**Hand-over after the visit: floor welding turntable**

The customer builds tank ends and heavy flanges. They need a floor-standing welding turntable: a round, level table that turns the work slowly past a torch that stands still. It need not tilt. Other shops have asked for the same, so plan on 60 a year.

- **Work:** up to 4.5 t with its fixture, centre of gravity up to 150 mm off the axis. Fixture bases are flat frames up to 1050 mm across. M20 bolts hold them, 60° apart, on bolt circles from 800 to 1000 mm.
- **Seams:** 400 to 1500 mm across, welded at 300 to 500 mm/min, either way round, any number of turns, two shifts a day.
- **Accuracy:** the plate's rim may rise and fall by 1 mm in a turn.
- **Welding current:** up to 700 A at 60% duty. The source has two return leads with M12 lugs. Current has ruined the bearings of their present machine.
- **Control:** the welder's hands are often busy, so it must run both ways by foot, and also steadily from a hand control that shows the speed. Both must reach 1.5 m in front of the machine.
- **Safety:** emergency stops to ISO 13850, at the machine and in the hand. The table stays put when released or when power fails, and never restarts by itself.
- **Place:** table surface at most 700 mm above the floor. Footprint within 1500 x 1500 mm, loose controls aside. At most 1 t, for their hoist. The floor has four M20 anchors on a 760 mm square.
- **Surroundings:** spatter, slag and grinding dust. Supply 380 V, three phases, 50 Hz.
- **Cost:** 9,000 euros to build.

We are a general machine builder with machining, gear cutting, sheet and plate work, welding and painting. Foundries, forges, platers, moulders, spring and rubber makers, electronics assemblers and the usual catalogue houses supply us.

The designer's answer:

## What the work asks of the table

I take some reserve and size for 5 t at 200 mm off centre: 5000 x 9.81 = 49 kN, and 49 x 0.2 = 9.8 kN m of tilting moment.

The slowest case is 300 mm/min on a 1500 seam: 300 / (π x 1500) = 0.064 rpm. The fastest is 500 / (π x 400) = 0.40 rpm. I aim for 0.05 to 0.5 rpm.

Turning takes little. Ring friction is about 0.003 x (4.4 x 9.8 + 49 x 0.56) = 0.21 kN m. A floor 1° out of level adds 9.8 x sin 1° = 0.17 kN m. Call it 400 N m.

## Main choices

| Question | Option | Result |
|---|---|---|
| Bearing | Central spindle, two taper bearings | At the brief's 6.6 kN m and 80 N/mm² it needs a 95 mm shaft. It fills the centre, where the welding current should leave, and still needs a large gear |
| | **Four-point slewing ring with outside teeth** | Bearing and last gear in one, with an open centre |
| Reduction | One 60:1 worm and the ring, 405:1 | 0.064 rpm means 26 motor rpm, under 1 Hz: not steady |
| | Planetary box with brake | Efficient, but cannot hold the table without the brake |
| | **Two worm stages and the ring, 2675:1** | 0.064 rpm means 171 motor rpm, and the second worm holds |
| Motor | Servo | Costs more than this duty repays |
| | **Standard induction motor and inverter** | Chosen for the cost aim |
| Plate | Solid, 60 thick | Adds about 266 kg and breaks the 1 t limit |
| | **30 thick on a welded spacer ring** | Light enough |

## An off-centre load tries to lift the far side

The ball track is 560 across with 56 balls. The most loaded ball carries 49,000 / 56 x (1 + 2 x 200 / 280) = 2.1 kN vertically. On the far side the same sum is negative, about 0.4 kN upward per ball, more than the table's own weight holds down. A plain thrust bearing would open there, and at the brief's 4.5 t and 150 mm it would be on the point of opening. A four-point ring holds both ways.

The faceplate is 1200 across. Its six slots, 22 wide, take M20 bolts on circles from 716 to 1104. The bolts go in from below. The 22 spacer and the 3 parting ring under it make room for them: 28 is free under the plate, and head and washer take 16. Faceplate and spacer are turned together after welding, which serves the 1 mm at the rim.

## From 1390 rpm to half a turn a minute

The ratio is 29/3 x 41 x 135/20 = 2675. The 0.75 kW motor gives 5.15 N m. At efficiencies of 0.8, 0.55 and 0.95 that makes 5.15 x 2675 x 0.418 = 5.76 kN m at the table, which I rate at 5.7.

The main worm has one start and a lead angle of 4.5°, so friction at rest should hold it. The first worm has three starts, because the box needs only one locking stage.

The reducer stands on its own low stand, with its output axis just outside the ring. The motor lies beside it, lower than the rim and mostly outside it. Two jack screws push the reducer toward the ring to set the backlash. With guard, jack bar, foot bolts and one skirt half off, it slides out under the table.

## 700 A that must not cross the balls

A return clamp on the plate would wind up its cable. Instead the current runs down the centre through a 60 mm steel shaft to a copper slip ring. Four copper-graphite brushes of 200 A bear on it. A copper plate on insulation collects the current, and a 240 mm² rope takes it to a terminal with two M12 bolts: 700 / 240 = 2.9 A/mm². The brushes are changed through a covered opening in the rear wall.

The table also rests on the slewing ring. Were it not insulated there, a forgotten return lead would cost the ring or burn an earth wire. So a parting ring of glass-epoxy laminate, 3 thick, lies between spacer and gear ring, and its collar lines the spigot. The 14 table screws pass through sleeves of the same laminate and press on washers of it. They are M12, whose smaller heads leave room for this in the plate. At 70 N m each pulls about 36 kN, where the tilting moment asks at most 4 x 9.8 / (14 x 0.618) = 4.5 kN. That presses the laminate with 36,000 / 276 = 130 N/mm², and it bears about 350 for a short time; the preload left after creep has to be measured on a trial joint before release. Silicone fills the wells over the heads, so that slag and dust cannot bridge them. With the leads forgotten no arc should strike, but the work can then stand at the source's open-circuit voltage, so the manual demands the return leads first.

## A low frame, open on one side

Three walls on a 900 square base carry a 20 mm deck and a machined bearing seat. The frame is open toward the drive, so two ribs, 50 deep, bridge the deck there. The stack ends at 600 above the floor.

A skirt, a lidded pan round the ring and a sheet guard round the pinion keep slag and fingers from the teeth.

## Stopping, and staying stopped

A cabinet on the front wall holds the inverter and a safety relay. A stop button on its door and one on the pendant each break both channels, which drops the contactor and triggers the inverter's safe torque off. Reset works only with selector and treadles off, and starts nothing. Two treadles run the table either way while pressed.

The door's stop button sits only 255 + 73 = 328 mm above the floor, where ISO 13850 asks for 600 to 1700. It must move up, onto a post clear of the turning work; the model doesn't have this yet.

The motor has far more torque than turning needs: the inverter could allow half as much again as rated, which at the rim is 1.5 x 5.7 / 0.6 = 14 kN, enough to crush someone between work and torch stand. So the inverter's torque limit is set just above what the loaded table takes to start. Before release, a test must find that setting and the force it leaves at the rim. Even 400 N m leaves 0.4 / 0.6 = 0.67 kN, which can still crush, so the manual also demands 500 mm between the turning work and the torch stand, the gap that ISO 13854 gives for a body.

## Materials and processes at 60 a year

No press tools or dies pay at this number.

| Pieces | Material | Process, and what it asks |
|---|---|---|
| Frame, stand, pan floor and wall | S235 | Cut, welded, relieved; seats machined last |
| Pan lids, pinion guard, service cover | DC01 | Laser cut, bent where needed, painted |
| Faceplate, spacer | S235 | Flame cut, welded, turned together |
| Parting ring, its sleeves and washers | Glass-epoxy laminate | Turned; sleeves cut from tube |
| Skirt | S235 | Cut, rolled, welded to lugs |
| Reducer housings and covers | Grey iron | Sand cast; 1° draft, 3 mm stock on most machined faces |
| Worms | 31CrMoV9 | Turned, nitrided, polished |
| Worm wheels | CuSn12 bronze | Turned and toothed; the large rim sits on a ductile iron hub to save bronze |
| Output shaft, pinion | 42CrMo4 | Turned; pinion hobbed |
| Earth shaft, centre insert | S235 | Turned |
| Slip ring, bus plate, terminal | Copper | Turned; cut and bent |
| Brush holders | Brass | Milled |
| Cabinet, pendant and pedal housings | DC01 | Laser cut, bent, powder coated |
| Pedal base, treadles | Galvanised DX51D | Laser cut, bent |

Bought: slewing ring, motor, rolling bearings, seals, brushes, rope, inverter, switchgear, buttons, lock, hinges, connectors and fasteners.

## Order of assembly

1. Weld, relieve, machine and paint the frame.
2. Fit brush gear, terminal and rope, then slewing ring, grease line, pan lids, parting ring and table; fill the wells of the table screws with silicone.
3. Build the reducer aside, slide it in, set the backlash, and fit guard and skirt.
4. Lower the earth shaft through the plate's centre; fit the brushes from behind.
5. Hang and wire the cabinet; connect pendant and pedal.

## Check against the brief

| Target | Verdict |
|---|---|
| 4.5 t, 150 off centre | To be tested; sized for 5 t at 200. Frame stress is estimated at about 50 N/mm² |
| Bases to 1050, bolt circles 800 to 1000 | Met: plate 1200, slots 716 to 1104 |
| 0.064 to 0.40 rpm, endless, both ways | Met by ratio: 0.05 to 0.5 rpm; steadiness at the slow end to be tested |
| Two shifts | To be tested; brushes have 15 mm of wear |
| Rim within 1 mm | To be tested |
| 700 A at 60% | Brushes rated 800 A together; warming, and the insulation between table and balls, to be tested |
| Foot and hand control, 1.5 m in front | Reach met: foot lead about 2.6 m for 1.7 m from its socket; hand lead about 2.5 m for √(1.62² + 1²) = 1.9 m, held 1 m above its socket; speed display to be tested |
| Holds when released; stops to ISO 13850; no restart | Height of the door's stop button missed: 328 mm, least 600; it must be raised. The rest is to be tested |
| Surface at most 700 high | Met: 600 |
| 1500 x 1500 | Met as modelled: 1314 x 1251 over terminal box and switch handle; the stop button's post, still to come, must stand within the 1500 square |
| 1 t | Met on an estimate of 800 to 860 kg without oil; to be weighed |
| Anchors on 760 | Met: four holes of 24 |
| 380 V, 50 Hz | Met: motor, inverter and 24 V supply are for 380 V; 1390 rpm is a four-pole motor's speed at 50 Hz |
| Spatter and dust | To be tested |
| 9,000 euros | Not shown: parts and hours must be priced before release; induction motor, plate frame, sand castings and steel earth shaft serve it |

Trade-offs, and what they leave open:

- Work on three feet near the rim loads the plate hardest: an estimated 130 N/mm² at a notch, against a yield of 225.
- There is no brake; holding rests on the worm's friction. If the loaded table creeps in the test, the motor must get a brake.
- The display shows the inverter's speed signal, not a measured table speed, and its program is untried. It has to be checked against timed turns before release.
- Pendant and pedal must be moved aside before the cabinet door opens.

design.py (build123d, millimetres) builds the pieces and their assembly, and ends with product, the parts list, where each made piece names the folder of its shop programs. Its other words: bodies: what moves as one, the first standing still; joins: how the copies of a body hold; joints: a tree, each at 0 in the pose drawn; stops: copies that meet at the end of a range; couples: gears, screws, belts and cables; followers: pushed along until they touch; springs: their two ends; order: each copy with the way it comes from, and how far; show: about six seconds of the product at work; carries: the load of its use; yearly: how many are made in a year; spec: the ratings, loads, sizes and flows of such a product; drives: what moves each axis; tools: tool points with their payload; harnesses: wires and cables with their ends, holds and runs, cut to length; fills: oil, gas, sand, potting or vacuum in a vessel, not drawn. Part 1 of 6:

FILE: design.py
"""Floor welding turntable: 5 t on a 1200 faceplate, turned at 0.05 to 0.5 rpm by a double worm reducer and a geared slewing ring."""

from math import acos, asin, atan, atan2, cos, degrees, hypot, pi, radians, sin, sqrt, tan

from build123d import *


# ---- Table
TABLE_D, TABLE_T, TABLE_TOP = 1200, 30, 600
TABLE_Z = TABLE_TOP - TABLE_T
TABLE_TURN = -30
TOP_SPEED = 0.5  # rpm
SLOTS, SLOT_W, SLOT_FROM, SLOT_TO = 6, 22, 358, 552  # for M20 clamping bolts, put in from below: head and washer take 16 of the 28 that are free under the plate
SCRIBED_RINGS = (400, 600, 800, 1000)
LIFT_PCD, LIFT_ANGLE = 1000, 30  # M16, for DIN 580 eye bolts
SKIRT_D, SKIRT_H, SKIRT_T = 1180, 50, 8
SKIRT_SEAMS, SKIRT_ARC, SKIRT_LUGS = (60, 240), 179.9, (10, 90, 170)  # two halves
SKIRT_PCD, SKIRT_LUG_W, SKIRT_THREAD = 1128, 30, 16
SPACER_OD, SPACER_ID, SPACER_T = 660, 548, 22
INSERT_D, INSERT_T, INSERT_PCD, INSERT_ANGLE, SHAFT_PCD = 138, 15, 114, 60, 28
TABLE_SINK, INSERT_SINK, SHAFT_SINK, SCRIBE_DEPTH, RIM_CHAMFER = 20, 9, 6.5, 1.2, 2
TABLE_WELL, TABLE_HOLE, TABLE_THREAD = 28, 15, 25  # for M12 screws in insulating sleeves; silicone fills the wells over their heads
CENTRE_HOLE, SHAFT_PILOT, SHAFT_THREAD, PILOT_PLAY = 90, 3, 16, 0.1

# ---- Slewing ring: four-point ball ring, track 560, with outside teeth, which a bearing maker builds to these sizes
RING_OD, RING_ID, RING_H, RING_STEP = 656, 464, 50, 10
TRACK_D, TRACK_GAP, BALL_D, BALLS = 560, 4, 20, 56
LIP_GROOVE, LIP_SQUEEZE = 3, 0.5
RING_PILOT, RING_PILOT_PLAY = 5, 0.2
SEAT_PILOT, TABLE_PILOT = RING_ID - RING_PILOT_PLAY, TRACK_D + TRACK_GAP - RING_PILOT_PLAY
PARTING_D, PARTING_T, PARTING_WALL, PARTING_WASHER = 666, 3, 3, 2  # insulation that keeps the welding current off the balls
PARTING_BORE = TABLE_PILOT - 2 * PARTING_WALL
SPACER_PILOT = PARTING_BORE - RING_PILOT_PLAY
RING_BOLTS, OUTER_PCD, INNER_PCD = 14, 618, 502
GEAR_M, RING_TEETH, RING_FACE, PINION_TEETH, PINION_FACE, BACKLASH, HOB_NOSE = 5, 135, 40, 20, 60, 0.3, 0.25
PRESSURE_ANGLE, DEDENDUM = 20, 1.25  # ISO 53
SEAT_TOP = TABLE_Z - SPACER_T - PARTING_T - RING_H - RING_STEP
TRACK_Z = (RING_H + RING_STEP) / 2

# ---- Frame
BASE_W, BASE_CORNER, ANCHOR_PITCH, ANCHOR_HOLE, PLATE_T = 900, 90, 760, 24, 20
FRAME_L, FRAME_W = 600, 620
BAR_HOLE, BAR_PITCH, BAR_Z = 42, 400, 345  # for two lifting bars of 40, which pass beside the cabinet and reach beyond the table's rim
LEVELLING, LEVELLING_L = [(-300, -380), (-300, 380), (420, -100), (420, 220)], 60  # no tipping line is nearer to the axis than 245
SEAT_OD, SEAT_ID, SEAT_T = 556, 450, 25
DECK_Z = SEAT_TOP - SEAT_T - PLATE_T
WALL_H, WALL_GAP = DECK_Z - PLATE_T, FRAME_W - 2 * PLATE_T
REAR_X, REAR_T, RIB_XS, RIB_H = -290, 12, (190, 240), 50
HATCH_W, HATCH_H, HATCH_R, HATCH_Z, HATCH_LAP = 320, 240, 30, 255, 24
STAND_FROM, STAND_FOOT_TO, STAND_TO, STAND_FRONT, STAND_BACK, STAND_TOP, STAND_T = 200, 475, 505, -150, 270, 200, 15
WEB_X, WEB_L, STAND_H = 350, STAND_BACK - STAND_FRONT - 2 * STAND_T, STAND_TOP - 2 * PLATE_T
JACK_L, JACK_H, JACK_DROP, JACK_T, JACK_NOTCH, JACK_BOLTS, JACK_THREAD = 128, 53, 8, 12, 56, 44, 20
JACK_SCREWS, JACK_Z, JACK_SCREW_L, JACK_NOTCH_Z = 92, 10, 35, 24
BOSS_PITCH, BOSS_D, BOSS_L = (220, 320), 40, 20
GREASE_R, GREASE_Z, GREASE_D, GREASE_WALL, GREASE_BEND, GREASE_HOLE = 212, 415, 6, 1, 18, 12
GREASE_DROP, GREASE_REACH = SEAT_TOP + TRACK_Z - 10 - GREASE_Z, -REAR_X - REAR_T - 2 - GREASE_R
GUARD_R, GUARD_Z, GUARD_H, GUARD_EAR, GUARD_T, GUARD_THREAD, GUARD_NOTCH = 68, 438, 102, 30, 2, 16, (-20, 30)
GUARD_BOLTS = 170
NOZZLE_D, NOZZLE_REACH, NOZZLE_HEAD, NOZZLE_HEAD_L, NOZZLE_HOLE, NOZZLE_Z = 8, 10, 14, 14, 8.2, 77
PAN_D, PAN_Z, PAN_H, PAN_T, PAN_FLOOR_T, PAN_GAP, GUARD_GAP = 700, 471, 64, 4, 3, 18, 4
PAN_TOP = PAN_Z + PAN_FLOOR_T + PAN_H
PAN_LIDS, PAN_LID_ARC, PAN_TABS, TAB_W, TAB_H, TAB_RELIEF, TAB_SCREW = 3, 119.8, (20, 60, 100), 16, 18, 2, 11

# ---- Welding return
EARTH_D, EARTH_TAIL, SLIP_D, SLIP_BORE, SLIP_PRESS, SLIP_H, SLIP_Z = 60, 8, 80, 50, 0.08, 52, 368
EARTH_L = TABLE_TOP - INSERT_T + SHAFT_PILOT - SLIP_Z
INSULATION_D, INSULATION_T, INSULATION_PCD, INSULATION_ANGLE = 284, 20, 258, 60
BUS_D, BUS_T, BUS_PCD, TONGUE_X, TONGUE_W, TONGUE_FROM, TONGUE_Z = 220, 6, 170, 76, 48, -40, 378
BUS_BEND = 1.5 * BUS_T
BUS_Z = DECK_Z - INSULATION_T - BUS_T
BRUSHES, BRUSH_W, BRUSH_H, BRUSH_L = 4, 25, 40, 40
HOLDER_FROM, HOLDER_TO, HOLDER_W, HOLDER_H, HOLDER_SCREWS, CAP_T = 45, 110, 50, 46, 38, 5
HOLDER_SCREW_X, LEAD_SCREW_X, HOLDER_SINK_D, HOLDER_SINK, HOLDER_THREAD, BRUSH_PLAY = 72.5, 85, 14, 11, 16, 0.2
CAP_H, CAP_THREAD, GAUGE_HOLE, SPRING_SEAT_D, SPRING_SEAT = 30, 13, 10, 16.5, 2
CAP_STUD_L, CAP_STUD_OUT = 60, 49  # the spring is slack before the cap's nuts reach the ends of their studs
LEAD_D, LEAD_X, LEAD_LOOP, LEAD_BEND, LEAD_SLOT, LEAD_LUG_T, LEAD_THREAD, BRUSH_WEAR = 8, 70, 130, 14, 10, 2, 12, 15
BRUSH_WIRE, BRUSH_COIL, BRUSH_TURNS, BRUSH_FREE = 1.4, 16, 12, 70
ROPE_D, ROPE_Y, ROPE_SLOPE, ROPE_BEND = 23, -180, 35, 100
LUG_W, LUG_T, LUG_D, LUG_RISE, LUG_BARREL, LUG_REACH, LUG_GRIP = 42, 6, 29, 15, 26, 80, 40
TERMINAL_X, TERMINAL_Z, TERMINAL_XS, TERMINAL_EDGE = 250, 88, (128, 230), -276
TERMINAL_YS, WELDER_X, INSULATOR_X, INSULATOR_L, INSULATOR_THREAD = (-212, -256), 208, 150, 30, 16
TERMINAL_LEVEL = PLATE_T + INSULATOR_L

# ---- Reducer: worm stages of 80 and 135 centres
MESH = GEAR_M * (RING_TEETH + PINION_TEETH) / 2
OUT_Y = 120
OUT_X = sqrt(MESH**2 - OUT_Y**2)
MAIN_A, MAIN_M, MAIN_STARTS, MAIN_TEETH, MAIN_FACE, MAIN_THREAD = 135, 5, 1, 41, 50, 100
FIRST_A, FIRST_M, FIRST_STARTS, FIRST_TEETH, FIRST_FACE, FIRST_THREAD = 80, 4, 3, 29, 32, 64
MAIN_STAGE, FIRST_STAGE = (MAIN_A, MAIN_M, MAIN_STARTS, MAIN_TEETH), (FIRST_A, FIRST_M, FIRST_STARTS, FIRST_TEETH)
MAIN_WHEEL_D, FIRST_WHEEL_D, WHEEL_ROOT = 219, 133, 0.4  # the root's radius in modules
WORM_Z, STAGE_OFFSET = 90, 210
DRAFT, CAST_R, CAST_STOCK, RIDGE_STOCK = 1, 3, 3, 5.9  # of all castings
GASKET = 0.5  # under each cover
LEAN = tan(radians(DRAFT))
FOOT_T, FOOT_RIDGE, FOOT_W, FOOT_BACK, TOE_W, TOE_Y, FOOT_HOLE, FOOT_SPOT = 18, 24, 264, 134, 176, -248, 18, 32
TOE_L, FOOT_SHOULDER, FOOT_R = 98, 60, 12
FOOT_HOLES = [(x, y) for x0, y in ((56, -228), (112, 112)) for x in (-x0, x0)]
DRUM_D, DRUM_H, LID_D, LID_PCD, LID_T, LID_H = 250, 165, 280, 254, 14, 70
DRUM_BORE, DRUM_ROOM, DRUM_FLOOR, DRUM_MOUTH, LID_SPIGOT, LID_THREAD, WELL_D, WELL_H, WELL_TOP = 220, 226, 18, 14, 8, 18, 88, 4, 42
FLARE_FROM, FLARE_TO, WELL_BOSS, WELL_FOOT = 121, 135, 122, 128
DOME_D, DOME_H, DOME_ROOM, DOME_ROOF, NECK_D, SHAFT_HOLE, NIPPLE_Z, NIPPLE_THREAD, GREASE_WAY, GREASE_ROOM = 226, 40, 200, 26, 124, 68, 55.5, 7, 3, 5.5
BARREL_D, BARREL_END, BARREL_BOSS, BARREL_PCD = 108, 125, 124, 104
BARREL_ROOM, BARREL_SEAT, BARREL_THREAD, CUP_HOLLOW, APRON = 88, 42, 20, 74, 32
FINS, FIN_PITCH, FIN_T, FIN_R = 6, 32, 10, 70
DRAIN_Z, PORT_X, PORT_BOSS, PORT_THREAD, FILLER_R, FILLER_Z = 28, 141, 32, 14, 90, 44
EYE_ANGLE, EYE_THREAD = -55, 18  # toward the centre of gravity of reducer and motor
PORT_D, PORT_PITCH = 16, 1.5  # M16 x 1.5, for DIN 908 plugs, breather and sight glasses
SMALL_D, SMALL_W, SMALL_BORE, SMALL_PCD = 164, 90, 134, 148
SMALL_ROOM, SMALL_MOUTH, SMALL_SPIGOT, SMALL_THREAD, SMALL_PORT, SMALL_BOSS, PORT_REACH = 142, 19, 4, 9, 86, 28, 24
OIL_DROP = 16  # the first stage's oil stands so far under the input worm's axis: thread, lowest rollers and seal lip dip in it
HEAD_L, HEAD_W, HEAD_H, HEAD_R, HEAD_SCREWS, HEAD_PLUG = 146, 76, 80, 4, 58, 10
HEAD_ROOM, HEAD_SEAT, HEAD_THREAD, TAIL_HOLLOW, THROAT_L, THROAT_W = 64, 25, 14, 50, 106, 36
LABEL_XS, LABEL_ZS, LABEL_DEPTH, LABEL_R = (-42, 38), (17, 32), 1.5, 3.5
COVER_T, INPUT_COVER_T, ADAPTER_GRIP, BELL_GRIP = 12, 8, 12, 18
ADAPTER_HOLE, ADAPTER_WALL, END_BOSS, END_ROOT, END_HOLLOW, END_FLOOR = 48, 16, 78, 84, 56, 2
BELL_FACE, BELL_T, BELL_HOLE, BELL_RECESS = 125, 14, 42, 4
B32013, B30209, B32007, B30305, B6206 = (65, 100, 23), (45, 85, 20.75), (35, 62, 18), (25, 62, 18.25), (30, 62, 16)  # ISO 355 and ISO 15
OUT_SEAL, MID_SEAL, IN_SEAL = (65, 80, 8), (45, 62, 8), (35, 52, 7)  # DIN 3760
RAMP_DEPTH, RAMP_L = 2, 4  # the lead-in that a seal's lip climbs
LOW_BEARING, TOP_BEARING, MAIN_SPAN, FIRST_SPAN = 18, 195, 90, 50
HUB_BORE, HUB_D, HUB_L, HUB_PCD, COLLAR_D, RIM_WEB, RIM_RECESS, RIM_HOLE = 70, 110, 80, 136, 78, 14, 162, 10.5
HUB_FLANGE_D, HUB_FLANGE_T, HUB_NOSE, RIM_PRESS = 160, 18, 106, 0.08
MAIN_NECK, FIRST_NECK, ROOT_DEPTH, ROOT_R = 52, 27.5, 1.2, 0.5
BACKING_D, BACKING_T = 34, 3
SMALL_HUB_BORE, SMALL_HUB_L, SMALL_HUB_END, SMALL_HUB_ROOT = 35, 44, 48, 60
PINION_BORE, PINION_Z, PINION_HUB, PINION_RECESS, RECESS_R = 50, 276, 55, 66, 0.8
PINION_BOSS_D, PINION_BOSS, PINION_MOUTH, SHOULDER_R = 80, 36, 2.5, 2
END_WASHER_D, END_WASHER, END_BOLTS, END_THREAD = 64, 6, 24, 16
HUB_KEY, PINION_KEY, SMALL_KEY, MOTOR_KEY = (20, 12, 70, 7.5), (14, 9, 80, 5.5), (10, 8, 36, 5), (6, 6, 32, 3.5)  # DIN 6885 A: width, height, length, depth in the shaft
KEY_TURNS = (0, 180)  # hub and pinion have two keys each
MOTOR_KEY_EDGE, MOTOR_KEYWAY_R = 0.25, 0.2  # DIN 6885
SLIP, TIGHT, SLEEVE_PLAY, LEAD_IN = 0.04, 0.02, 0.2, 1  # play of spigots, interference of bearing seats and of the output shaft's hubs

# ---- Motor, IEC 80 B5
FLANGE_D, FLANGE_T, FLANGE_PCD, SPIGOT_D, MOTOR_SHAFT, MOTOR_SHAFT_L = 200, 10, 165, 130, 19, 40
MOTOR_BORE = MOTOR_SHAFT + 0.03  # F7, as the bought shaft is j6
MOTOR_L, STATOR_D, STATOR_FROM, COWL_D, COWL_FROM, COWL_KNEE, COWL_END = 248, 128, 40, 160, 175, 222, 126
ROTOR_D, ROTOR_FROM, ROTOR_L = 74, 70, 80
FOOT_PAD, FOOT_PAD_X, FOOT_PAD_YS, FOOT_PAD_TOP = 16, 37, (-62, -92, -122, -152), 65
BOX_Y, BOX_W, BOX_OUT, BOX_GLAND = -90, 92, 120, (106, -82, 68)

# ---- Cabinet
CAB_W, CAB_H, CAB_D, CAB_Z, CAB_LIP = 346, 430, 260, 255, 18
DOOR_D, DOOR_GAP = 17, 3
CAB_T = 2
CAB_BACK = -FRAME_W / 2 - BOSS_L
DOOR_Y = CAB_BACK - CAB_D - DOOR_GAP - DOOR_D
HINGE_Y, HINGE_X = CAB_BACK - CAB_D - DOOR_GAP / 2, CAB_W / 2 + 5
HINGE_PITCH, HINGE_HOLES = 284, (20, 30)
START_AT, STOP_AT, ISOLATOR_AT, LOCK_AT = (-48, 139), (-48, 73), (62, 97), (-105, -20)  # from the middle of the door
ENTRY_Z, MOTOR_ENTRY, MAINS_ENTRY, PEDAL_ENTRY, PENDANT_ENTRY = 78, -378, -428, -478, -530
SOCKET_HOLES, LOCK_L = 25, 22
DEVICE_HOLE, LOCK_HOLE, LOCK_FLATS, GLAND_HOLE, SOCKET_BORE, BOSS_HOLE = 22.5, 19.4, 16, 16.5, 20, 10
DEVICE_NOTCH, DEVICE_LUG, DEVICE_PLAY, LEGEND_T = (3.3, 13), 1.2, 0.4, 1  # the notch's width and its reach from the axis
START_L, START_PINS = 48, 9
CAM_W, CAM_T, CAM_EDGE, CAM_RAMP, SEAL_T = 20, 4, 1.5, 15, 6
CAM_REACH, LOCK_END, LOCK_THREAD = CAB_W / 2 - CAB_LIP + LOCK_AT[0] + 9, 0.1 - LOCK_L - CAM_T, 10
PANEL_W, PANEL_H, PANEL_T, PANEL_Z, PANEL_GAP, PANEL_STUDS = 296, 360, 4, 270, 10, (272, 336)
RAIL_X, RAIL_L, RAIL_SCREWS, RAIL_ROWS, DUCT_ROWS = -50, 150, 138, (95, -42, -157), (165, 25, -108)
DUCT_W, DUCT_H, DUCT_T, DUCT_GAP, RISER_X, RISER_SCREWS, DUCT_TAPS = 25, 60, 1.5, 26, 40, (-60, 110), (-6, -40, -86)
INVERTER_AT, INVERTER_SIZE, INVERTER_HOLES = (104, 70), (72, 142, 136), (56, 156)
DEVICES = {  # rail, place along it, width, height, depth at the terminals, whole depth, poles
    "Main breaker-1": (1, -85, 54, 80, 52, 72, 3),
    "Control breaker-1": (1, -39, 36, 80, 52, 72, 2),
    "Power supply-1": (1, -3, 32, 80, 52, 100, 3),
    "Contactor-1": (2, -88, 45, 76, 62, 90, 5),
    "Relay-1": (2, -53, 22, 76, 30, 68, 4),
    "Relay-2": (2, -30, 22, 76, 30, 68, 4),
    "Safety relay-1": (2, 0, 35, 80, 62, 110, 6),
    "Control terminals-1": (3, -85, 48, 44, 40, 46, 8),
    "Mains terminals-1": (3, -38, 24, 44, 40, 46, 3),
    "Earth terminals-1": (3, -4, 32, 44, 40, 46, 4),
}
WALL_TIES, DOOR_TIES, FLOOR_TIES = ((-520, 170), (-440, 170)), ((100, 20), (10, 20)), ((-40, -450, -45), (30, -405, 150))
CABLE_D, CLAMP_AT, CLAMP_RISE, CLAMP_FOOT = 8.5, (100, -122), 12, -14  # the clamp on the motor lead's screen
DOOR_EARTH, SHELL_EARTH = (10, -50), (45, -190)

# ---- Pendant
PENDANT_AT, PENDANT_TURN = (112, -729, 0), 10
PEND_T, PEND_W, PEND_L, PEND_H, PEND_LIP, PEND_SCREWS, PEND_GLAND_Z = 1.5, 115, 162, 60, 16, (96, 143), 28
WINDOW_Y, WINDOW_W, WINDOW_H, WINDOW_T = 40, 79, 42, 2
KNOB_AT, PEND_STOP_AT, SELECTOR_AT = (0, -8), (-25, -46), (25, -46)
DIGITS_W, DIGITS_H, SWITCH_HOLE, SWITCH_NOTCH = 54, 24, 16.2, (1.8, 9.9)
POT_HOLE, POT_LUG_HOLE, POT_LUG_X = 9.2, 3, -10.5
KNOB_SWING, TICKS, TICK_R, TICK_L, TICK_W = 300, 11, 16, 4, 0.3
KNOB_D, KNOB_H, KNOB_LIFT, KNOB_SCREW, POINTER_FROM, POINTER_W, POINTER_DEPTH = 25, 16, 3, 8, 3, 1, 0.4
KNOB_BORE, KNOB_DEPTH, KNOB_WELL_D, KNOB_WELL = 6.05, 13, 12, 3  # for a 6 mm shaft and its bush
BOW_D, BOW_R, BOW_X, BOW_L, BOW_FOOT, BOW_TOP = 5, 8, 86, 132, 45, 80
BOARD_W, BOARD_H, BOARD_T, BOARD_R, BOARD_HOLES, BOARD_DROP, BOARD_PLUG = 84, 44, 1.6, 2, (70, 32), 12, (0, -16)

# ---- Pedal
PAD_D, PAD_H, PADS = 20, 3, [(x, y) for x in (-64, 0, 64) for y in (11, 199)]
PEDAL_AT, PEDAL_TURN = (-99, -867, PAD_H), -7.5
PEDAL_T, PEDAL_W, PEDAL_L, PEDAL_SIDE, PEDAL_GLAND_Z = 2, 166, 215, 62, 28
PEDAL_BACK, PEDAL_RELIEF, PEDAL_GLAND_HOLE, ARCH_GAP = 55, 5, 12.5, 2
HOOD_W, HOOD_H, HOOD_L, HOOD_R, HOOD_CHIN = 232, 138, 95, 16, 33
SLOPE, SLOPE_TOP, SLOPE_L, CHEEK_Z, CHEEK_LIP = 32, 132, 140, 12, 18
COVER_SCREWS = [(x, y) for x in (-74, 74) for y in (16, 128)]
CHEEK_SCREWS = [(112, 38), (202, 26)]
TREADLE_W, TREADLE_X, TREADLE_TOP, TREADLE_FROM, TREADLE_TO, TREADLE_SWING = 54, 50, 26, 4, 170, 4  # a boot of 120 on one treadle stays 13 off the other
NIB_W, NIB_H = 30, 14  # between the treadles, and lower than their stroke
HEEL_Y, INSTEP = 160, (145, 5)
PIVOT_Y, PIVOT_Z, PIVOT_D, PIVOT_PLAY, PIVOT_CHAMFER, PIVOT_COLLAR = 130, 14, 8, 0.2, 0.4, 16
PEDAL_SPRING_Y, PEDAL_WIRE, PEDAL_COIL, PEDAL_TURNS, PEDAL_FREE = 50, 1.6, 16, 4.5, 31  # 46 N at the treadle's edge work the switch
GUIDE_HOLE, GUIDE_PRESS, GUIDE_COLLAR_D, GUIDE_COLLAR, GUIDE_D, GUIDE_H, GUIDE_CHAMFER = 6, 0.08, 18, 1.5, 12, 6.5, 0.4
PEDAL_SPRING_FROM, PEDAL_SPRING_TO = PEDAL_T + GUIDE_COLLAR, TREADLE_TOP - PEDAL_T - GUIDE_COLLAR
SWITCH_Y, SWITCH_Z, SWITCH_SPACER, SWITCH_GAP = 168, 53, 8, 0.5  # a screw in each treadle sets the gap under the plunger
SWITCH_L, SWITCH_W, SWITCH_ZS, SWITCH_HOLES = 49.2, 17.5, (-15, 9.2), 25.4  # basic switch of the Z-15 size
PLUNGER_D, PLUNGER_OFFSET, PLUNGER_FREE, PLUNGER_TRAVEL = 7.2, -10.6, 21.9, 2  # it switches after 0.4
PLUNGER_X, PLUNGER_Y = PEDAL_W / 2 - PEDAL_T - SWITCH_SPACER - SWITCH_W / 2, SWITCH_Y + PLUNGER_OFFSET

# ---- Turn of each shaft that keeps its teeth in mesh
MESH_ANGLE = degrees(atan2(OUT_Y, OUT_X))
RING_RATIO, MAIN_RATIO, FIRST_RATIO = RING_TEETH / PINION_TEETH, MAIN_TEETH / MAIN_STARTS, FIRST_TEETH / FIRST_STARTS
PINION_TURN = MESH_ANGLE + 180 + 180 / PINION_TEETH + RING_RATIO * (MESH_ANGLE - TABLE_TURN)
WORM_TURN = -MAIN_RATIO * (PINION_TURN + 90)
INPUT_TURN = FIRST_RATIO * (WORM_TURN - 90)

# ---- Standard threads and heads
PITCH = {3: 0.5, 4: 0.7, 5: 0.8, 6: 1, 8: 1.25, 10: 1.5, 12: 1.75, 16: 2}
CLEAR = {3: 3.4, 4: 4.5, 5: 5.5, 6: 6.6, 8: 9, 10: 11, 12: 13.5, 16: 17.5}
CAP_HEAD = {6: (10, 5), 8: (13, 6), 10: (16, 8), 12: (18, 10), 16: (24, 14)}
HEXAGON = {3: (5.5, 2, 2.4), 4: (7, 2.8, 3.2), 5: (8, 3.5, 4.7), 6: (10, 4, 5.2), 8: (13, 5.3, 6.8), 10: (16, 6.4, 8.4), 12: (18, 7.5, 10.8), 16: (24, 10, 14.8)}  # flats, head, nut
CLINCH = {3: (4.2, 6.3, 1.5), 4: (5.4, 7.9, 2)}
SINK_D = {6: 11, 8: 14}
SUNK_HEAD = 2.24  # ISO 10642, in diameters
WASHER, TOOTHED_WASHER, SPRING_WASHER = 1.6, 0.8, 2.2  # ISO 7089, M6 and M8; DIN 6798, M8; DIN 127, M10
WASHER_10, WASHER_12, SPRING_WASHER_6, SPRING_WASHER_12 = 2, 2.5, 1.6, 2.5  # ISO 7089; DIN 127
WORM_CLIP, SLIP_CLIP = (28.6, 1.6, 1.5, 3.5, 5), (47, 2.15, 2, 5.1, 6.9)  # DIN 471, 30 and 50: groove's diameter and width, clip's thickness, back and lug

X, Y, Z = Vector(1, 0, 0), Vector(0, 1, 0), Vector(0, 0, 1)
ORIGIN = (0, 0, 0)
ADD, CUT, KEEP = Mode.ADD, Mode.SUBTRACT, Mode.INTERSECT
STANDING = (Align.CENTER, Align.CENTER, Align.MIN)


# ======== Places and patterns

def at(point, along=Z, x=None):
    """A place whose z axis points along the given way."""
    return Location(Plane(origin=point, z_dir=along, x_dir=x))


def polar(radius, angle, z=0):
    return (radius * cos(radians(angle)), radius * sin(radians(angle)), z)


def bolt_circle(diameter, count, z=0, start=0):
    return [polar(diameter / 2, start + 360 * k / count, z) for k in range(count)]


def corners(width, height, z=0, centre=(0, 0)):
    return [(centre[0] + a * width / 2, centre[1] + b * height / 2, z) for a in (-1, 1) for b in (-1, 1)]


def both(size):
    return (-size / 2, size / 2)


def spot(place, x=0, y=0, z=0):
    """A point of a placed module, in the machine's frame."""
    return tuple(round(v, 4) for v in (place * Pos(x, y, z)).position)


def way(place, x=0, y=0, z=0):
    """A direction of a placed module, in the machine's frame."""
    return [round(v, 6) for v in (place * Pos(x, y, z)).position - place.position]


# ======== Features

def outline(points, plane=Plane.XY, radius=0):
    with BuildSketch(plane) as sketch:
        Polygon(*[p[:2] for p in points], align=None)
        if radius:
            fillet(sketch.vertices(), radius)
    return sketch.sketch


def rounded(points, plane=Plane.XY):
    """An outline whose corners may have a radius as their third number."""
    with BuildSketch(plane) as sketch:
        Polygon(*[p[:2] for p in points], align=None)
        for x, y, *radius in points:
            if radius:
                fillet(sketch.vertices().sort_by_distance((x, y, 0))[0], *radius)
    return sketch.sketch


def slab(points, thickness, plane=Plane.XY, radius=0, mode=ADD):
    extrude(outline(points, plane, radius), thickness, dir=plane.z_dir, mode=mode)


def block(xs, ys, zs, radius=0, mode=ADD):
    """A box between limits, with its upright edges rounded."""
    slab([(xs[0], ys[0]), (xs[1], ys[0]), (xs[1], ys[1]), (xs[0], ys[1])], zs[1] - zs[0], Plane.XY.offset(zs[0]), radius, mode)


def rod(diameter, length, places=(ORIGIN,), along=Z, mode=ADD):
    with Locations(*[at(p, along) for p in places]):
        Cylinder(diameter / 2, length, align=STANDING, mode=mode)


def drill(diameter, depth, places=(ORIGIN,), along=Z):
    rod(diameter, depth, places, along, CUT)


def tap(size, depth, places, along):
    """Blind tapped holes, drilled three pitches deeper than their thread."""
    core, bottom = (size - PITCH[size]) / 2, depth + 3 * PITCH[size]
    section = outline([(0, 0), (size / 2, 0), (size / 2, depth), (core, depth), (core, bottom), (0, bottom + 0.6 * core)], Plane.XZ)
    add([at(p, along) * Solid.revolve(section.face(), 360, Axis.Z) for p in places], mode=CUT)


def oil_port(reach, places, along):
    drill(PORT_D, PORT_THREAD, places, along)
    drill(PORT_D - PORT_PITCH, reach, places, along)


def turned(profile, point=ORIGIN, along=Z, mode=ADD):
    """Revolves a profile of (diameter, height) corners, rounded where they have a third number."""
    frame = Plane(origin=point, z_dir=along)
    section = rounded([(d / 2, *rest) for d, *rest in profile], Plane(origin=point, x_dir=frame.x_dir, z_dir=-frame.y_dir))
    return revolve(section, Axis(point, along), mode=mode)


def blend(casting):
    """Rounds all inside corners."""
    sides = {}
    for face in casting.faces():
        for edge in face.edges():
            sides.setdefault(edge, []).append(face.normal_at(edge @ 0.5))
    fillet([edge for edge, normals in sides.items() if normals[0].cross(normals[-1]).dot(edge % 0.5) < -0.2], CAST_R)


def symmetric(half):
    """A profile that is the same on both sides of z = 0."""
    return [*half, *[(d, -z, *radius) for d, z, *radius in half[::-1] if z]]


def shaft_profile(start, steps, lead_in=LEAD_IN, root=0):
    """The profile of a shaft from (diameter, end) steps, chamfered at both ends; shoulders may have a root radius."""
    profile = [(0, start), (steps[0][0] - 2 * lead_in, start), (steps[0][0], start + lead_in)]
    for (before, z), (after, _) in zip(steps, steps[1:]):
        profile += [(d, z, root) if root and other - d > 3 * root else (d, z) for d, other in ((before, after), (after, before))]
    diameter, end = steps[-1]
    return [*profile, (diameter, end - lead_in), (diameter - 2 * lead_in, end), (0, end)]


def lip_ramp(diameter, z, along=Z):
    """DIN 3760: the cone at the end of a seal's land over which the seal is pushed on."""
    turned([(diameter - 2 * RAMP_DEPTH, 0), (diameter, 0), (diameter, -RAMP_L)], (0, 0, z), along, CUT)


def sector(outside, width, height, start, arc):
    """Part of a ring that stands on z = 0, from one angle onward."""
    revolve(outline([(outside / 2, 0), (outside / 2, height), (outside / 2 - width, height), (outside / 2 - width, 0)], Plane.XZ.rotated((0, 0, start))), Axis.Z, arc)


def hexagon(flats, height, z=0, mode=ADD):
    slab(bolt_circle(flats / cos(pi / 6), 6), height, Plane.XY.offset(z), mode=mode)


def oblong(length, width, plane, turn=0):
    with BuildSketch(plane) as sketch:
        SlotOverall(length, width, rotation=turn)
    return sketch.sketch


def keyseat(key, diameter, z, radius=0, turns=(0,)):
    width, height, length, depth = key
    with BuildPart(mode=Mode.PRIVATE) as seat:
        extrude(oblong(length, width, Plane(origin=(diameter / 2 - depth, 0, z), x_dir=Z, z_dir=X)), height)
        if radius:
            fillet(seat.faces().sort_by(Axis.X)[0].edges(), radius)
    add([Rot(0, 0, turn) * seat.part for turn in turns], mode=CUT)


def keyway_reach(key, diameter):
    _, height, _, depth = key
    return diameter / 2 + height - depth + 0.3


def keyed_bore(key, diameter, zs, radius=0, double=False):
    reach = keyway_reach(key, diameter)
    drill(diameter, zs[1] - zs[0], [(0, 0, zs[0])])
    block((-reach if double else 0, reach), both(key[0]), zs, radius, CUT)


def clip_groove(clip, z):
    diameter, width, *_ = clip
    add(Pos(0, 0, z) * make_ring(diameter, 2 * diameter, width), mode=CUT)


def device_holes(diameter, notch, thickness, places=(ORIGIN,)):
    """IEC 60947-5-1: a notch takes the lug that keeps a panel device from turning."""
    width, reach = notch
    drill(diameter, thickness, places)
    for x, y, _ in places:
        block((x - width / 2, x + width / 2), (y, y + reach), (0, thickness), mode=CUT)


def device_lug(notch, legend=0):
    width, reach = notch
    block(both(width - DEVICE_PLAY), (reach / 2, reach - DEVICE_PLAY), (-DEVICE_LUG - legend, 0))


def bore_mouths(diameter, zs, size=LEAD_IN):
    """Chamfers both ends of a bore."""
    for z, along in zip(zs, (Z, -Z)):
        turned([(0, 0), (diameter + 2 * size, 0), (diameter, size), (0, size)], (0, 0, z), along, CUT)


def folded(points, thickness, plane, radius=None):
    """The section of a bent sheet whose outside runs through the points, with the metal on its left."""
    radius = radius or thickness
    outside = [Vector(*p) for p in points]
    runs = [(b - a).normalized() for a, b in zip(outside, outside[1:])]
    lefts = [Z.cross(run) for run in runs]
    shifts = [lefts[0], *((a + b) / (1 + a.dot(b)) for a, b in zip(lefts, lefts[1:])), lefts[-1]]
    inside = [p + shift * thickness for p, shift in zip(outside, shifts)]
    with BuildSketch(plane) as sketch:
        Polygon(*[(p.X, p.Y) for p in outside + inside[::-1]], align=None)
        for k in range(1, len(points) - 1):
            wide, tight = (outside[k], inside[k]) if runs[k - 1].cross(runs[k]).Z > 0 else (inside[k], outside[k])
            fillet(sketch.vertices().sort_by_distance(tight)[0], radius)
            fillet(sketch.vertices().sort_by_distance(wide)[0], radius + thickness)
    return sketch.sketch


def tray(width, length, height, thickness, lip=0):
    """A sheet with four sides folded up; the two ends may have lips folded inward. The corners and their reliefs are welded shut and dressed, and drawn as folded"""
    x, y, bend = width / 2, length / 2, 2 * thickness
    ends = [(-y, height), (-y, 0), (y, 0), (y, height)]
    extrude(folded([(-x, height), (-x, 0), (x, 0), (x, height)], thickness, Plane.XZ), y - bend, both=True)
    extrude(folded([(lip - y, height), *ends, (y - lip, height)] if lip else ends, thickness, Plane.YZ), x - bend, both=True)
    for side in (-1, 1):
        block(sorted((side * x, side * (x - thickness))), both(length - 0.4), (bend + thickness, height))
        block(both(width - 2 * thickness - 0.4), sorted((side * y, side * (y - thickness))), (bend + thickness, height - bend * bool(lip)))


def pitch_diameter(module, teeth, helix=0):
    return module * teeth / cos(radians(helix))


def flank_angle(helix=0):
    """The pressure angle, seen in the plane of the wheel."""
    return atan(tan(radians(PRESSURE_ANGLE)) / cos(radians(helix)))


def gear_outline(module, teeth, backlash):
    """Involute teeth with the root curve that a hob leaves, the first on +x."""
    pitch, flank = pitch_diameter(module, teeth) / 2, flank_angle()
    base, top, nose = pitch * cos(flank), pitch + module, HOB_NOSE * module
    sunk = DEDENDUM * module - nose
    aside = pi * pitch / teeth / 2 - backlash / 2 + sunk * tan(flank) + nose / cos(flank)
    root = [Vector(pitch - sunk - nose * cos(a), -sunk * tan(a) - nose * sin(a)).rotate(Axis.Z, degrees((aside + sunk * tan(a)) / pitch))
            for a in [(pi / 2 - flank) * share for share in (0, 0.3, 0.55, 0.75, 0.9, 1)]]
    involute = lambda r: degrees(tan(acos(base / r)) - acos(base / r))
    half = lambda r: 90 / teeth - degrees(backlash / 2 / pitch) + involute(pitch) - involute(r)
    foot, floor = root[-1].length, degrees(aside / pitch)
    radii = [foot + (top - foot) * (k / 5) ** 1.5 for k in range(6)]
    with BuildLine() as tooth:
        for side in (-1, 1):
            Spline(*[polar(r, side * half(r)) for r in radii])
            Spline(*[(p.X, side * p.Y) for p in root])
        CenterArc(ORIGIN, top, -half(top), 2 * half(top))
        CenterArc(ORIGIN, root[0].length, floor, 360 / teeth - 2 * floor)
    return Face(Wire([edge.rotate(Axis.Z, 360 * k / teeth) for k in range(teeth) for edge in tooth.edges()]))


def lead_angle(centres, module, starts, teeth):
    """The lead angle at which a worm and a wheel of a standard normal module fill their centre distance."""
    angle = 0
    for _ in range(20):
        angle = degrees(asin(starts * module / (2 * centres - pitch_diameter(module, teeth, angle))))
    return angle


def worm_lead(centres, module, starts, teeth):
    return pi * module * starts / cos(radians(lead_angle(centres, module, starts, teeth)))


def throat_radius(centres, module, starts, teeth):
    return centres - pitch_diameter(module, teeth, lead_angle(centres, module, starts, teeth)) / 2 - module


def wheel_gap(centres, module, starts, teeth, outside, z):
    """The gap on +x that a right-hand worm, with backlash and higher, rounded tips, rolls into its wheel at one height."""
    helix, lead = lead_angle(centres, module, starts, teeth), worm_lead(centres, module, starts, teeth)
    pitch, flank = pitch_diameter(module, teeth, helix) / 2, flank_angle(helix)
    tip, nose = centres - pitch + DEDENDUM * module, WHEEL_ROOT * module
    floor, crest = centres - sqrt(tip**2 - z**2), lead / starts / 4 + BACKLASH / 2 - DEDENDUM * module * tan(flank)

    def rolled(radius, turn, side):
        """The angle on the wheel that one flank of the worm reaches, at a point so far from the line of centres."""
        x, y, _ = polar(radius, turn)
        under = max(0, tip - hypot(centres - x, z))
        flare = under * tan(flank) if under > nose * (1 - sin(flank)) else sqrt(under * (2 * nose - under)) - nose * tan(pi / 4 - flank / 2)
        return turn + degrees((lead * atan2(z, centres - x) / (2 * pi) + side * (crest + flare) - y) / pitch)

    wall = lambda radius, side: side * max(side * rolled(radius, degrees(acos(floor / radius)) * k / 60, side) for k in range(-60, 61))
    shares = [k / 12 for k in range(13)]
    radii = [floor + (outside / 2 + 1 - floor) * share**2 for share in shares]
    left, right = (Edge.make_spline([polar(r, wall(r, side)) for r in radii], parameters=shares) for side in (-1, 1))
    with BuildLine() as gap:
        add([left, right])
        CenterArc(ORIGIN, floor, wall(floor, -1), wall(floor, 1) - wall(floor, -1))
        Line(left @ 1, right @ 1)
    return Pos(0, 0, z) * Face(gap.wire())


def wheel_teeth(centres, module, starts, teeth, outside, face):
    """A worm wheel whose throat and flanks wrap round the worm, with a tooth on +x."""
    turned(shaft_profile(-face / 2, [(outside, face / 2)]))
    Torus(centres, throat_radius(centres, module, starts, teeth), mode=CUT)
    gap = loft([wheel_gap(centres, module, starts, teeth, outside, (face + 1) * k / 8) for k in range(-4, 5)], mode=Mode.PRIVATE)
    with PolarLocations(0, teeth, 180 / teeth):
        add(gap, mode=CUT)


def worm_thread(centres, module, starts, teeth, length, neck):
    """The threaded length of a right-hand worm, with a groove on +x at its middle."""
    helix = lead_angle(centres, module, starts, teeth)
    pitch_d, lead = 2 * centres - pitch_diameter(module, teeth, helix), worm_lead(centres, module, starts, teeth)
    root, over = ROOT_DEPTH * module, 1.1 * module
    half = lambda rise: lead / starts / 4 + rise * tan(flank_angle(helix))
    turned(symmetric([(0, length / 2 + 2), (neck, length / 2 + 2), (neck, length / 2, ROOT_R), (pitch_d, length / 2), (pitch_d + 2 * module, length / 2 - module)]))
    section = outline([(pitch_d / 2 + rise, side * half(rise)) for rise, side in ((-root, -1), (over, -1), (over, 1), (-root, 1))], Plane.XZ)
    groove = Solid.sweep(section.face(), Wire([Edge.make_helix(lead, lead, pitch_d / 2)]), is_frenet=True)
    turns = int((length / 2 + half(over)) / lead) + 1
    for start in range(starts):
        for turn in range(-turns, turns):
            add(Pos(0, 0, turn * lead) * Rot(0, 0, 360 * start / starts) * groove, mode=CUT, clean=False)


# ======== Standard parts

def make_ring(bore, outside, height):
    """Washers, spacers, sleeves, oil seals, standoffs and the room of a coil spring."""
    with BuildPart() as ring:
        turned([(bore, 0), (outside, 0), (outside, height), (bore, height)])
    return ring.part


def make_cap_screw(size, length):
    head, key = CAP_HEAD[size]
    with BuildPart() as screw:
        turned(shaft_profile(-length, [(size, 0), (head, size)], 0.6))
        hexagon(key, size * 0.55, size * 0.45, CUT)
    return screw.part


def make_hex_bolt(size, length):
    with BuildPart() as bolt:
        rod(size, length, along=-Z)
        hexagon(*HEXAGON[size][:2])
    return bolt.part


def make_pan_screw(size, length):
    head, height = {3: (5.6, 2.4), 4: (8, 3.1)}[size]
    with BuildPart() as screw:
        turned([(0, -length), (size, -length), (size, 0), (head, 0), (head, 0.45 * height), (0.6 * head, height), (0, height)])
        block(both(size), both(0.7), (height / 2, height), mode=CUT)
        block(both(0.7), both(size), (height / 2, height), mode=CUT)
    return screw.part


def make_countersunk_screw(size, length):
    with BuildPart() as screw:
        turned([(0, -length), (size, -length), (size, -0.62 * size), (SUNK_HEAD * size, 0), (0, 0)])
        hexagon(0.625 * size, 0.44 * size, -0.44 * size, CUT)
    return screw.part


def make_set_screw(size, length):
    with BuildPart() as screw:
        rod(size, length, along=-Z)
        hexagon(size / 2, 2, -2, CUT)
    return screw.part


def make_nut(size, flats=None, height=None):
    with BuildPart() as nut:
        hexagon(flats or HEXAGON[size][0], height or HEXAGON[size][2])
        drill(size, 2 * size)
    return nut.part


def make_clinch_nut(size):
    shank, body, height = CLINCH[size]
    with BuildPart() as nut:
        turned([(size, -0.9), (shank, -0.9), (shank, 0), (body, 0), (body, height), (size, height)])
    return nut.part


def make_stud(size, length):
    """Self-clinching: its ribbed head sinks flush into the sheet, and is left off"""
    with BuildPart() as stud:
        rod(size, length)
    return stud.part


def make_threaded_rod(size, length):
    with BuildPart() as stud:
        rod(size, length, along=-Z)
    return stud.part


def make_key(key, edge=ROOT_R):
    width, height, length, _ = key
    with BuildPart() as part:
        extrude(oblong(length, width, Plane(origin=ORIGIN, x_dir=Z, z_dir=X)), height)
        chamfer(part.faces().filter_by(Axis.X).edges(), edge)
    return part.part


def make_bearing_cone(bore, outside, width):
    """The inner ring of a taper roller bearing with its rollers, back face on z = 0."""
    wall = outside - bore
    with BuildPart() as cone:
        turned([(bore, 0, 1.5), (bore + 0.45 * wall, 0), (bore + 0.45 * wall, 3), (bore + 0.84 * wall, 4), (bore + 0.64 * wall, width - 2), (bore, width - 2)])
    return cone.part


def make_bearing_cup(bore, outside, width):
    wall = outside - bore
    with BuildPart() as cup:
        turned([(bore + 0.84 * wall + SLIP, 4), (outside, 4), (outside, width, 1.5), (bore + 0.64 * wall + SLIP, width), (bore + 0.64 * wall + SLIP, width - 2)])
    return cup.part


def make_circlip(sizes):
    bore, _, thickness, back, lug = sizes
    with BuildPart() as clip:
        rod(bore + 2 * back - 1, thickness, [(-0.5, 0, 0)])
        block((bore / 3, bore / 2 + lug), both(2.2 * lug), (0, thickness), 2)
        drill(bore, thickness)
        block((0, bore), both(2), (0, thickness), mode=CUT)
        drill(0.4 * lug, thickness, [((bore + lug) / 2, y, 0) for y in both(1.3 * lug)])
    return clip.part


def make_oil_plug():
    """DIN 908, M16 x 1.5."""
    with BuildPart() as plug:
        turned(shaft_profile(-9, [(16, 0), (21, 4)], 0.8))
        hexagon(8, 4, 0, CUT)
    return plug.part


def make_breather():
    with BuildPart() as plug:
        turned(shaft_profile(-10, [(16, 6), (10, 10), (18, 18)]))
        hexagon(22, 6)
        drill(5, 19, [(0, 0, -10)])
        drill(2, 10, [(-5, 0, 7.5)], X)
    return plug.part


def make_vent_plug():
    """Air passes up its stem and out through the rim of its cap."""
    with BuildPart() as plug:
        turned([(0, -9), (16, -9), (16, 0), (22, 0), (22, 6, 2.5), (0, 6)])
        drill(5, 12, [(0, 0, -9)])
        drill(1.5, 11, [(0, 0, 2)], X)
    return plug.part


def make_sight_glass():
    with BuildPart() as glass:
        rod(16, 10, along=-Z)
        hexagon(22, 7)
        drill(14, 1.5, [(0, 0, 7)], -Z)
    return glass.part


def make_gland(size, cable):
    flats, dome, height = {12: (15, 16.7, 22), 16: (19, 21.2, 25)}[size]
    with BuildPart() as gland:
        turned([(0, -8), (size, -8), (size, 0), (0.8 * flats, 3.5), (0.8 * flats, 5.5), (dome, 5.5), (dome, height - 6), (0.8 * flats, height), (0, height)])
        hexagon(flats, 3.5)
        drill(cable, height + 8, [(0, 0, -8)])
    return gland.part


# ======== Frame

SEAT_HOLES = bolt_circle(INNER_PCD, RING_BOLTS, start=180 / RING_BOLTS)
GUARD_HOLES = [(FRAME_L / 2, OUT_Y + y, PLATE_T / 2) for y in both(GUARD_BOLTS)]
HATCH_HOLES = corners(HATCH_W + HATCH_LAP, HATCH_H + HATCH_LAP)
INSULATION_HOLES = bolt_circle(INSULATION_PCD, 4, start=INSULATION_ANGLE)
INSULATOR_HOLES, WELDER_HOLES = ([(x, y, 0) for y in TERMINAL_YS] for x in (INSULATOR_X, WELDER_X))
TAB_ANGLES = [360 * k / PAN_LIDS + angle for k in range(PAN_LIDS) for angle in PAN_TABS]
JACK_HOLES = [(STAND_TO - OUT_X, y, PLATE_T / 2) for y in both(JACK_BOLTS)]
JACK_THREADS = [(x, PLATE_T + JACK_Z, 0) for x in both(JACK_SCREWS)]


def make_base_plate():
    edge, cut = BASE_W / 2, BASE_W / 2 - BASE_CORNER
    with BuildPart() as plate:
        slab([(-cut, -edge), (cut, -edge), (edge, -cut), (edge, cut), (cut, edge), (-cut, edge), (-edge, cut), (-edge, -cut)], PLATE_T)
        drill(ANCHOR_HOLE, PLATE_T, corners(ANCHOR_PITCH, ANCHOR_PITCH))  # for M20 floor anchors
        drill(16, PLATE_T, LEVELLING)  # M16, for the screws that level it before it is grouted and anchored
        drill(10, PLATE_T, INSULATOR_HOLES)  # M10
    return plate.part


def make_side_wall():
    with BuildPart() as wall:
        block(both(FRAME_L), (0, WALL_H), (0, PLATE_T))
        drill(BAR_HOLE, PLATE_T, [(x, BAR_Z - PLATE_T, 0) for x in both(BAR_PITCH)])
    return wall.part


def make_rear_wall():
    """With the opening through which the brushes are changed"""
    middle = HATCH_Z - PLATE_T
    with BuildPart() as wall:
        block(both(WALL_GAP), (0, WALL_H), (0, REAR_T))
        block(both(HATCH_W), (middle - HATCH_H / 2, middle + HATCH_H / 2), (0, REAR_T), HATCH_R, CUT)
        drill(6, REAR_T, [(x, middle + y, 0) for x, y, _ in HATCH_HOLES])  # M6
        drill(GREASE_HOLE, REAR_T, [(0, GREASE_Z - PLATE_T, 0)])  # M12 x 1, for the grease union
    return wall.part


def make_service_cover():
    with BuildPart() as cover:
        block(both(HATCH_W + 2 * HATCH_LAP), both(HATCH_H + 2 * HATCH_LAP), (0, GUARD_T), 12)
        drill(7, GUARD_T, HATCH_HOLES)
    return cover.part


def make_deck():
    with BuildPart() as deck:
        block(both(FRAME_L), both(FRAME_W), (0, PLATE_T))
        drill(CENTRE_HOLE, PLATE_T)
        drill(CLEAR[16], PLATE_T, SEAT_HOLES)  # room for the tap under the seat's threads
        drill(8, PLATE_T, INSULATION_HOLES)  # M8
        drill(GREASE_HOLE, PLATE_T, [(-GREASE_R, 0, 0)])
        tap(8, GUARD_THREAD, GUARD_HOLES, -X)
    return deck.part


def make_deck_rib():
    """Two bridge the frame's open side under the bearing seat"""
    with BuildPart() as rib:
        block(both(WALL_GAP), (0, RIB_H), (0, PLATE_T))
    return rib.part


def piloted_face(outside, pilot, bore, z, side):
    """A ring's face from the rim to the bore, with a chamfered spigot that points up (1) or down (-1)."""
    tip = z + side * RING_PILOT
    return [(outside, z), (pilot, z), (pilot, tip - side * LEAD_IN), (pilot - 2 * LEAD_IN, tip), (bore, tip)]


SEAT_FACE, SPACER_FACE = piloted_face(SEAT_OD, SEAT_PILOT, SEAT_ID, SEAT_T, 1), piloted_face(SPACER_OD, SPACER_PILOT, SPACER_ID, 0, -1)
PARTING_FACE = piloted_face(PARTING_D, TABLE_PILOT, PARTING_BORE, 0, -1)


def make_bearing_seat():
    """Its spigot centres the slewing ring's inner ring; face, spigot and threads are cut in the welded and relieved frame"""
    with BuildPart() as seat:
        turned([(SEAT_ID, 0), (SEAT_OD, 0), *SEAT_FACE])
        drill(16, SEAT_T, SEAT_HOLES)  # M16
    return seat.part


def make_stand_wall():
    with BuildPart() as wall:
        slab([(0, 0), (STAND_FOOT_TO - STAND_FROM, 0), (STAND_TO - STAND_FROM, STAND_H), (0, STAND_H)], STAND_T)
    return wall.part


def make_stand_web():
    """Takes the pinion's thrust across the stand's two walls"""
    with BuildPart() as web:
        block((0, WEB_L), (0, STAND_H), (0, STAND_T))
        chamfer(web.edges().filter_by(Axis.Z), STAND_T)  # clears the walls' seams
    return web.part


def make_stand_top():
    """About the reducer's output axis; it is faced and tapped in the welded frame, with the bearing seat as datum."""
    with BuildPart() as top:
        block((STAND_FROM - OUT_X, STAND_TO - OUT_X), (STAND_FRONT - OUT_Y, STAND_BACK - OUT_Y), (0, PLATE_T))
        drill(16, PLATE_T, FOOT_HOLES)  # M16
        tap(10, JACK_THREAD, JACK_HOLES, -X)
    return top.part


def make_jack_bar():
    """Its two screws push the reducer toward the ring to set the backlash, and hold it there; the oil drains through the notch"""
    with BuildPart() as bar:
        block(both(JACK_L), (-JACK_DROP, JACK_H - JACK_DROP), (0, JACK_T), 6)
        block(both(JACK_NOTCH), (JACK_NOTCH_Z, 2 * JACK_H), (0, JACK_T), 8, CUT)
        drill(CLEAR[10], JACK_T, [(y, z, 0) for _, y, z in JACK_HOLES])
        drill(10, JACK_T, JACK_THREADS)  # M10
    return bar.part


def make_cabinet_boss():
    with BuildPart() as boss:
        turned([(8, 0), (BOSS_D, 0), (BOSS_D, BOSS_L - 1), (BOSS_D - 2, BOSS_L), (8, BOSS_L)])  # M8
    return boss.part


def make_pan_floor():
    """With its wall it screens the ring's teeth from below and from the side, and catches their grease; a fork reaches under the pinion"""
    with BuildPart() as floor:
        turned([(SEAT_OD, 0), (PAN_D, 0), (PAN_D, PAN_FLOOR_T), (SEAT_OD, PAN_FLOOR_T)])
        block((SEAT_OD / 2, OUT_X), [OUT_Y + y for y in both(2 * (GUARD_R - GUARD_GAP))], (0, PAN_FLOOR_T), 2)
        drill(PINION_BOSS_D + 2 * GUARD_GAP, PAN_FLOOR_T, [(OUT_X, OUT_Y, 0)])
    return floor.part


def make_pan_wall():
    """A rolled strip, open toward the pinion on +x; its notches take the bends of the lids' tabs."""
    with BuildPart() as wall:
        sector(PAN_D, PAN_T, PAN_H, PAN_GAP / 2, 360 - PAN_GAP)
        for angle in TAB_ANGLES:
            with Locations(at(polar(PAN_D / 2, angle, PAN_H), Z, polar(1, angle))):
                Box(4 * PAN_T, TAB_W + TAB_RELIEF, 2 * TAB_RELIEF, mode=CUT)
            drill(4, 2 * PAN_T, [polar(PAN_D / 2, angle, PAN_H - TAB_SCREW)], polar(-1, angle))  # M4
    return wall.part

def make_pan_lid():
    """Three of them roof the ring's teeth against fingers and slag, and come off to clean the pan"""
    rim = PAN_D / 2
    with BuildPart() as lid:
        sector(PAN_D, rim - RING_OD / 2 - GUARD_GAP, GUARD_T, (360 / PAN_LIDS - PAN_LID_ARC) / 2, PAN_LID_ARC)
        for angle in PAN_TABS:
            with Locations(at(polar(rim, angle), Z, polar(1, angle))):
                Box(2 * PAN_T, TAB_W + 2 * TAB_RELIEF, GUARD_T, align=STANDING, mode=CUT)
            extrude(folded([(rim + GUARD_T, -TAB_H), (rim + GUARD_T, GUARD_T), (rim - PAN_T, GUARD_T)], GUARD_T, Plane.XZ.rotated((0, 0, angle))), TAB_W / 2, both=True)
            drill(CLEAR[4], GUARD_T, [polar(rim, angle, -TAB_SCREW)], polar(1, angle))
    return lid.part


def make_pinion_guard():
    """A strip rolled round the pinion, cut away where the pan passes"""
    back = FRAME_L / 2 - OUT_X
    with BuildPart() as guard:
        turned([(2 * GUARD_R - 2 * GUARD_T, 0), (2 * GUARD_R, 0), (2 * GUARD_R, GUARD_H), (2 * GUARD_R - 2 * GUARD_T, GUARD_H)])
        block((-GUARD_R, 0), both(2 * GUARD_R), (0, GUARD_H), mode=CUT)
        leg = extrude(folded([(0, GUARD_R), (back + GUARD_T, GUARD_R), (back + GUARD_T, GUARD_R + GUARD_EAR)], GUARD_T, Plane.XY), GUARD_H, dir=Z)
        mirror(leg, Plane.XZ)
        block((back, GUARD_NOTCH[0]), (-GUARD_R - GUARD_EAR, 0), (GUARD_NOTCH[1], GUARD_H), mode=CUT)
        drill(CLEAR[8], GUARD_T, [(x - OUT_X, y - OUT_Y, z + DECK_Z - GUARD_Z) for x, y, z in GUARD_HOLES], X)
        drill(NOZZLE_HOLE, GUARD_R, [(0, 0, NOZZLE_Z)], X)
    return guard.part


def make_grease_nozzle():
    """Leads grease through the guard onto the pinion, which carries it to the ring"""
    with BuildPart() as nozzle:
        turned(shaft_profile(-NOZZLE_REACH, [(NOZZLE_D, 0), (NOZZLE_HEAD, NOZZLE_HEAD_L)]))
        drill(GREASE_WAY, NOZZLE_REACH + NOZZLE_HEAD_L, [(0, 0, -NOZZLE_REACH)])
        tap(6, NIPPLE_THREAD, [(0, 0, NOZZLE_HEAD_L)], -Z)
    return nozzle.part


def make_guard_floor():
    """Closes the guard round the output shaft"""
    with BuildPart() as floor:
        add(make_ring(PINION_BOSS_D + 2 * GUARD_GAP, 2 * (GUARD_R - GUARD_T), GUARD_T))
        block((-GUARD_R, 0), both(2 * GUARD_R), (0, GUARD_T), mode=CUT)
    return floor.part


def make_guard_lid():
    """Keeps fingers and whatever falls through the faceplate's slots out of the mesh"""
    with BuildPart() as lid:
        rod(2 * GUARD_R, GUARD_T)
        block((FRAME_L / 2 - OUT_X, 0), both(2 * GUARD_R), (0, GUARD_T))
        drill(SPACER_OD + 2 * GUARD_GAP, GUARD_T, [(-OUT_X, -OUT_Y, 0)])
    return lid.part


# ======== Slewing ring and its grease line

def raceway():
    with Locations((0, 0, TRACK_Z)):
        Torus(TRACK_D / 2, BALL_D / 2 + SLIP, mode=CUT)
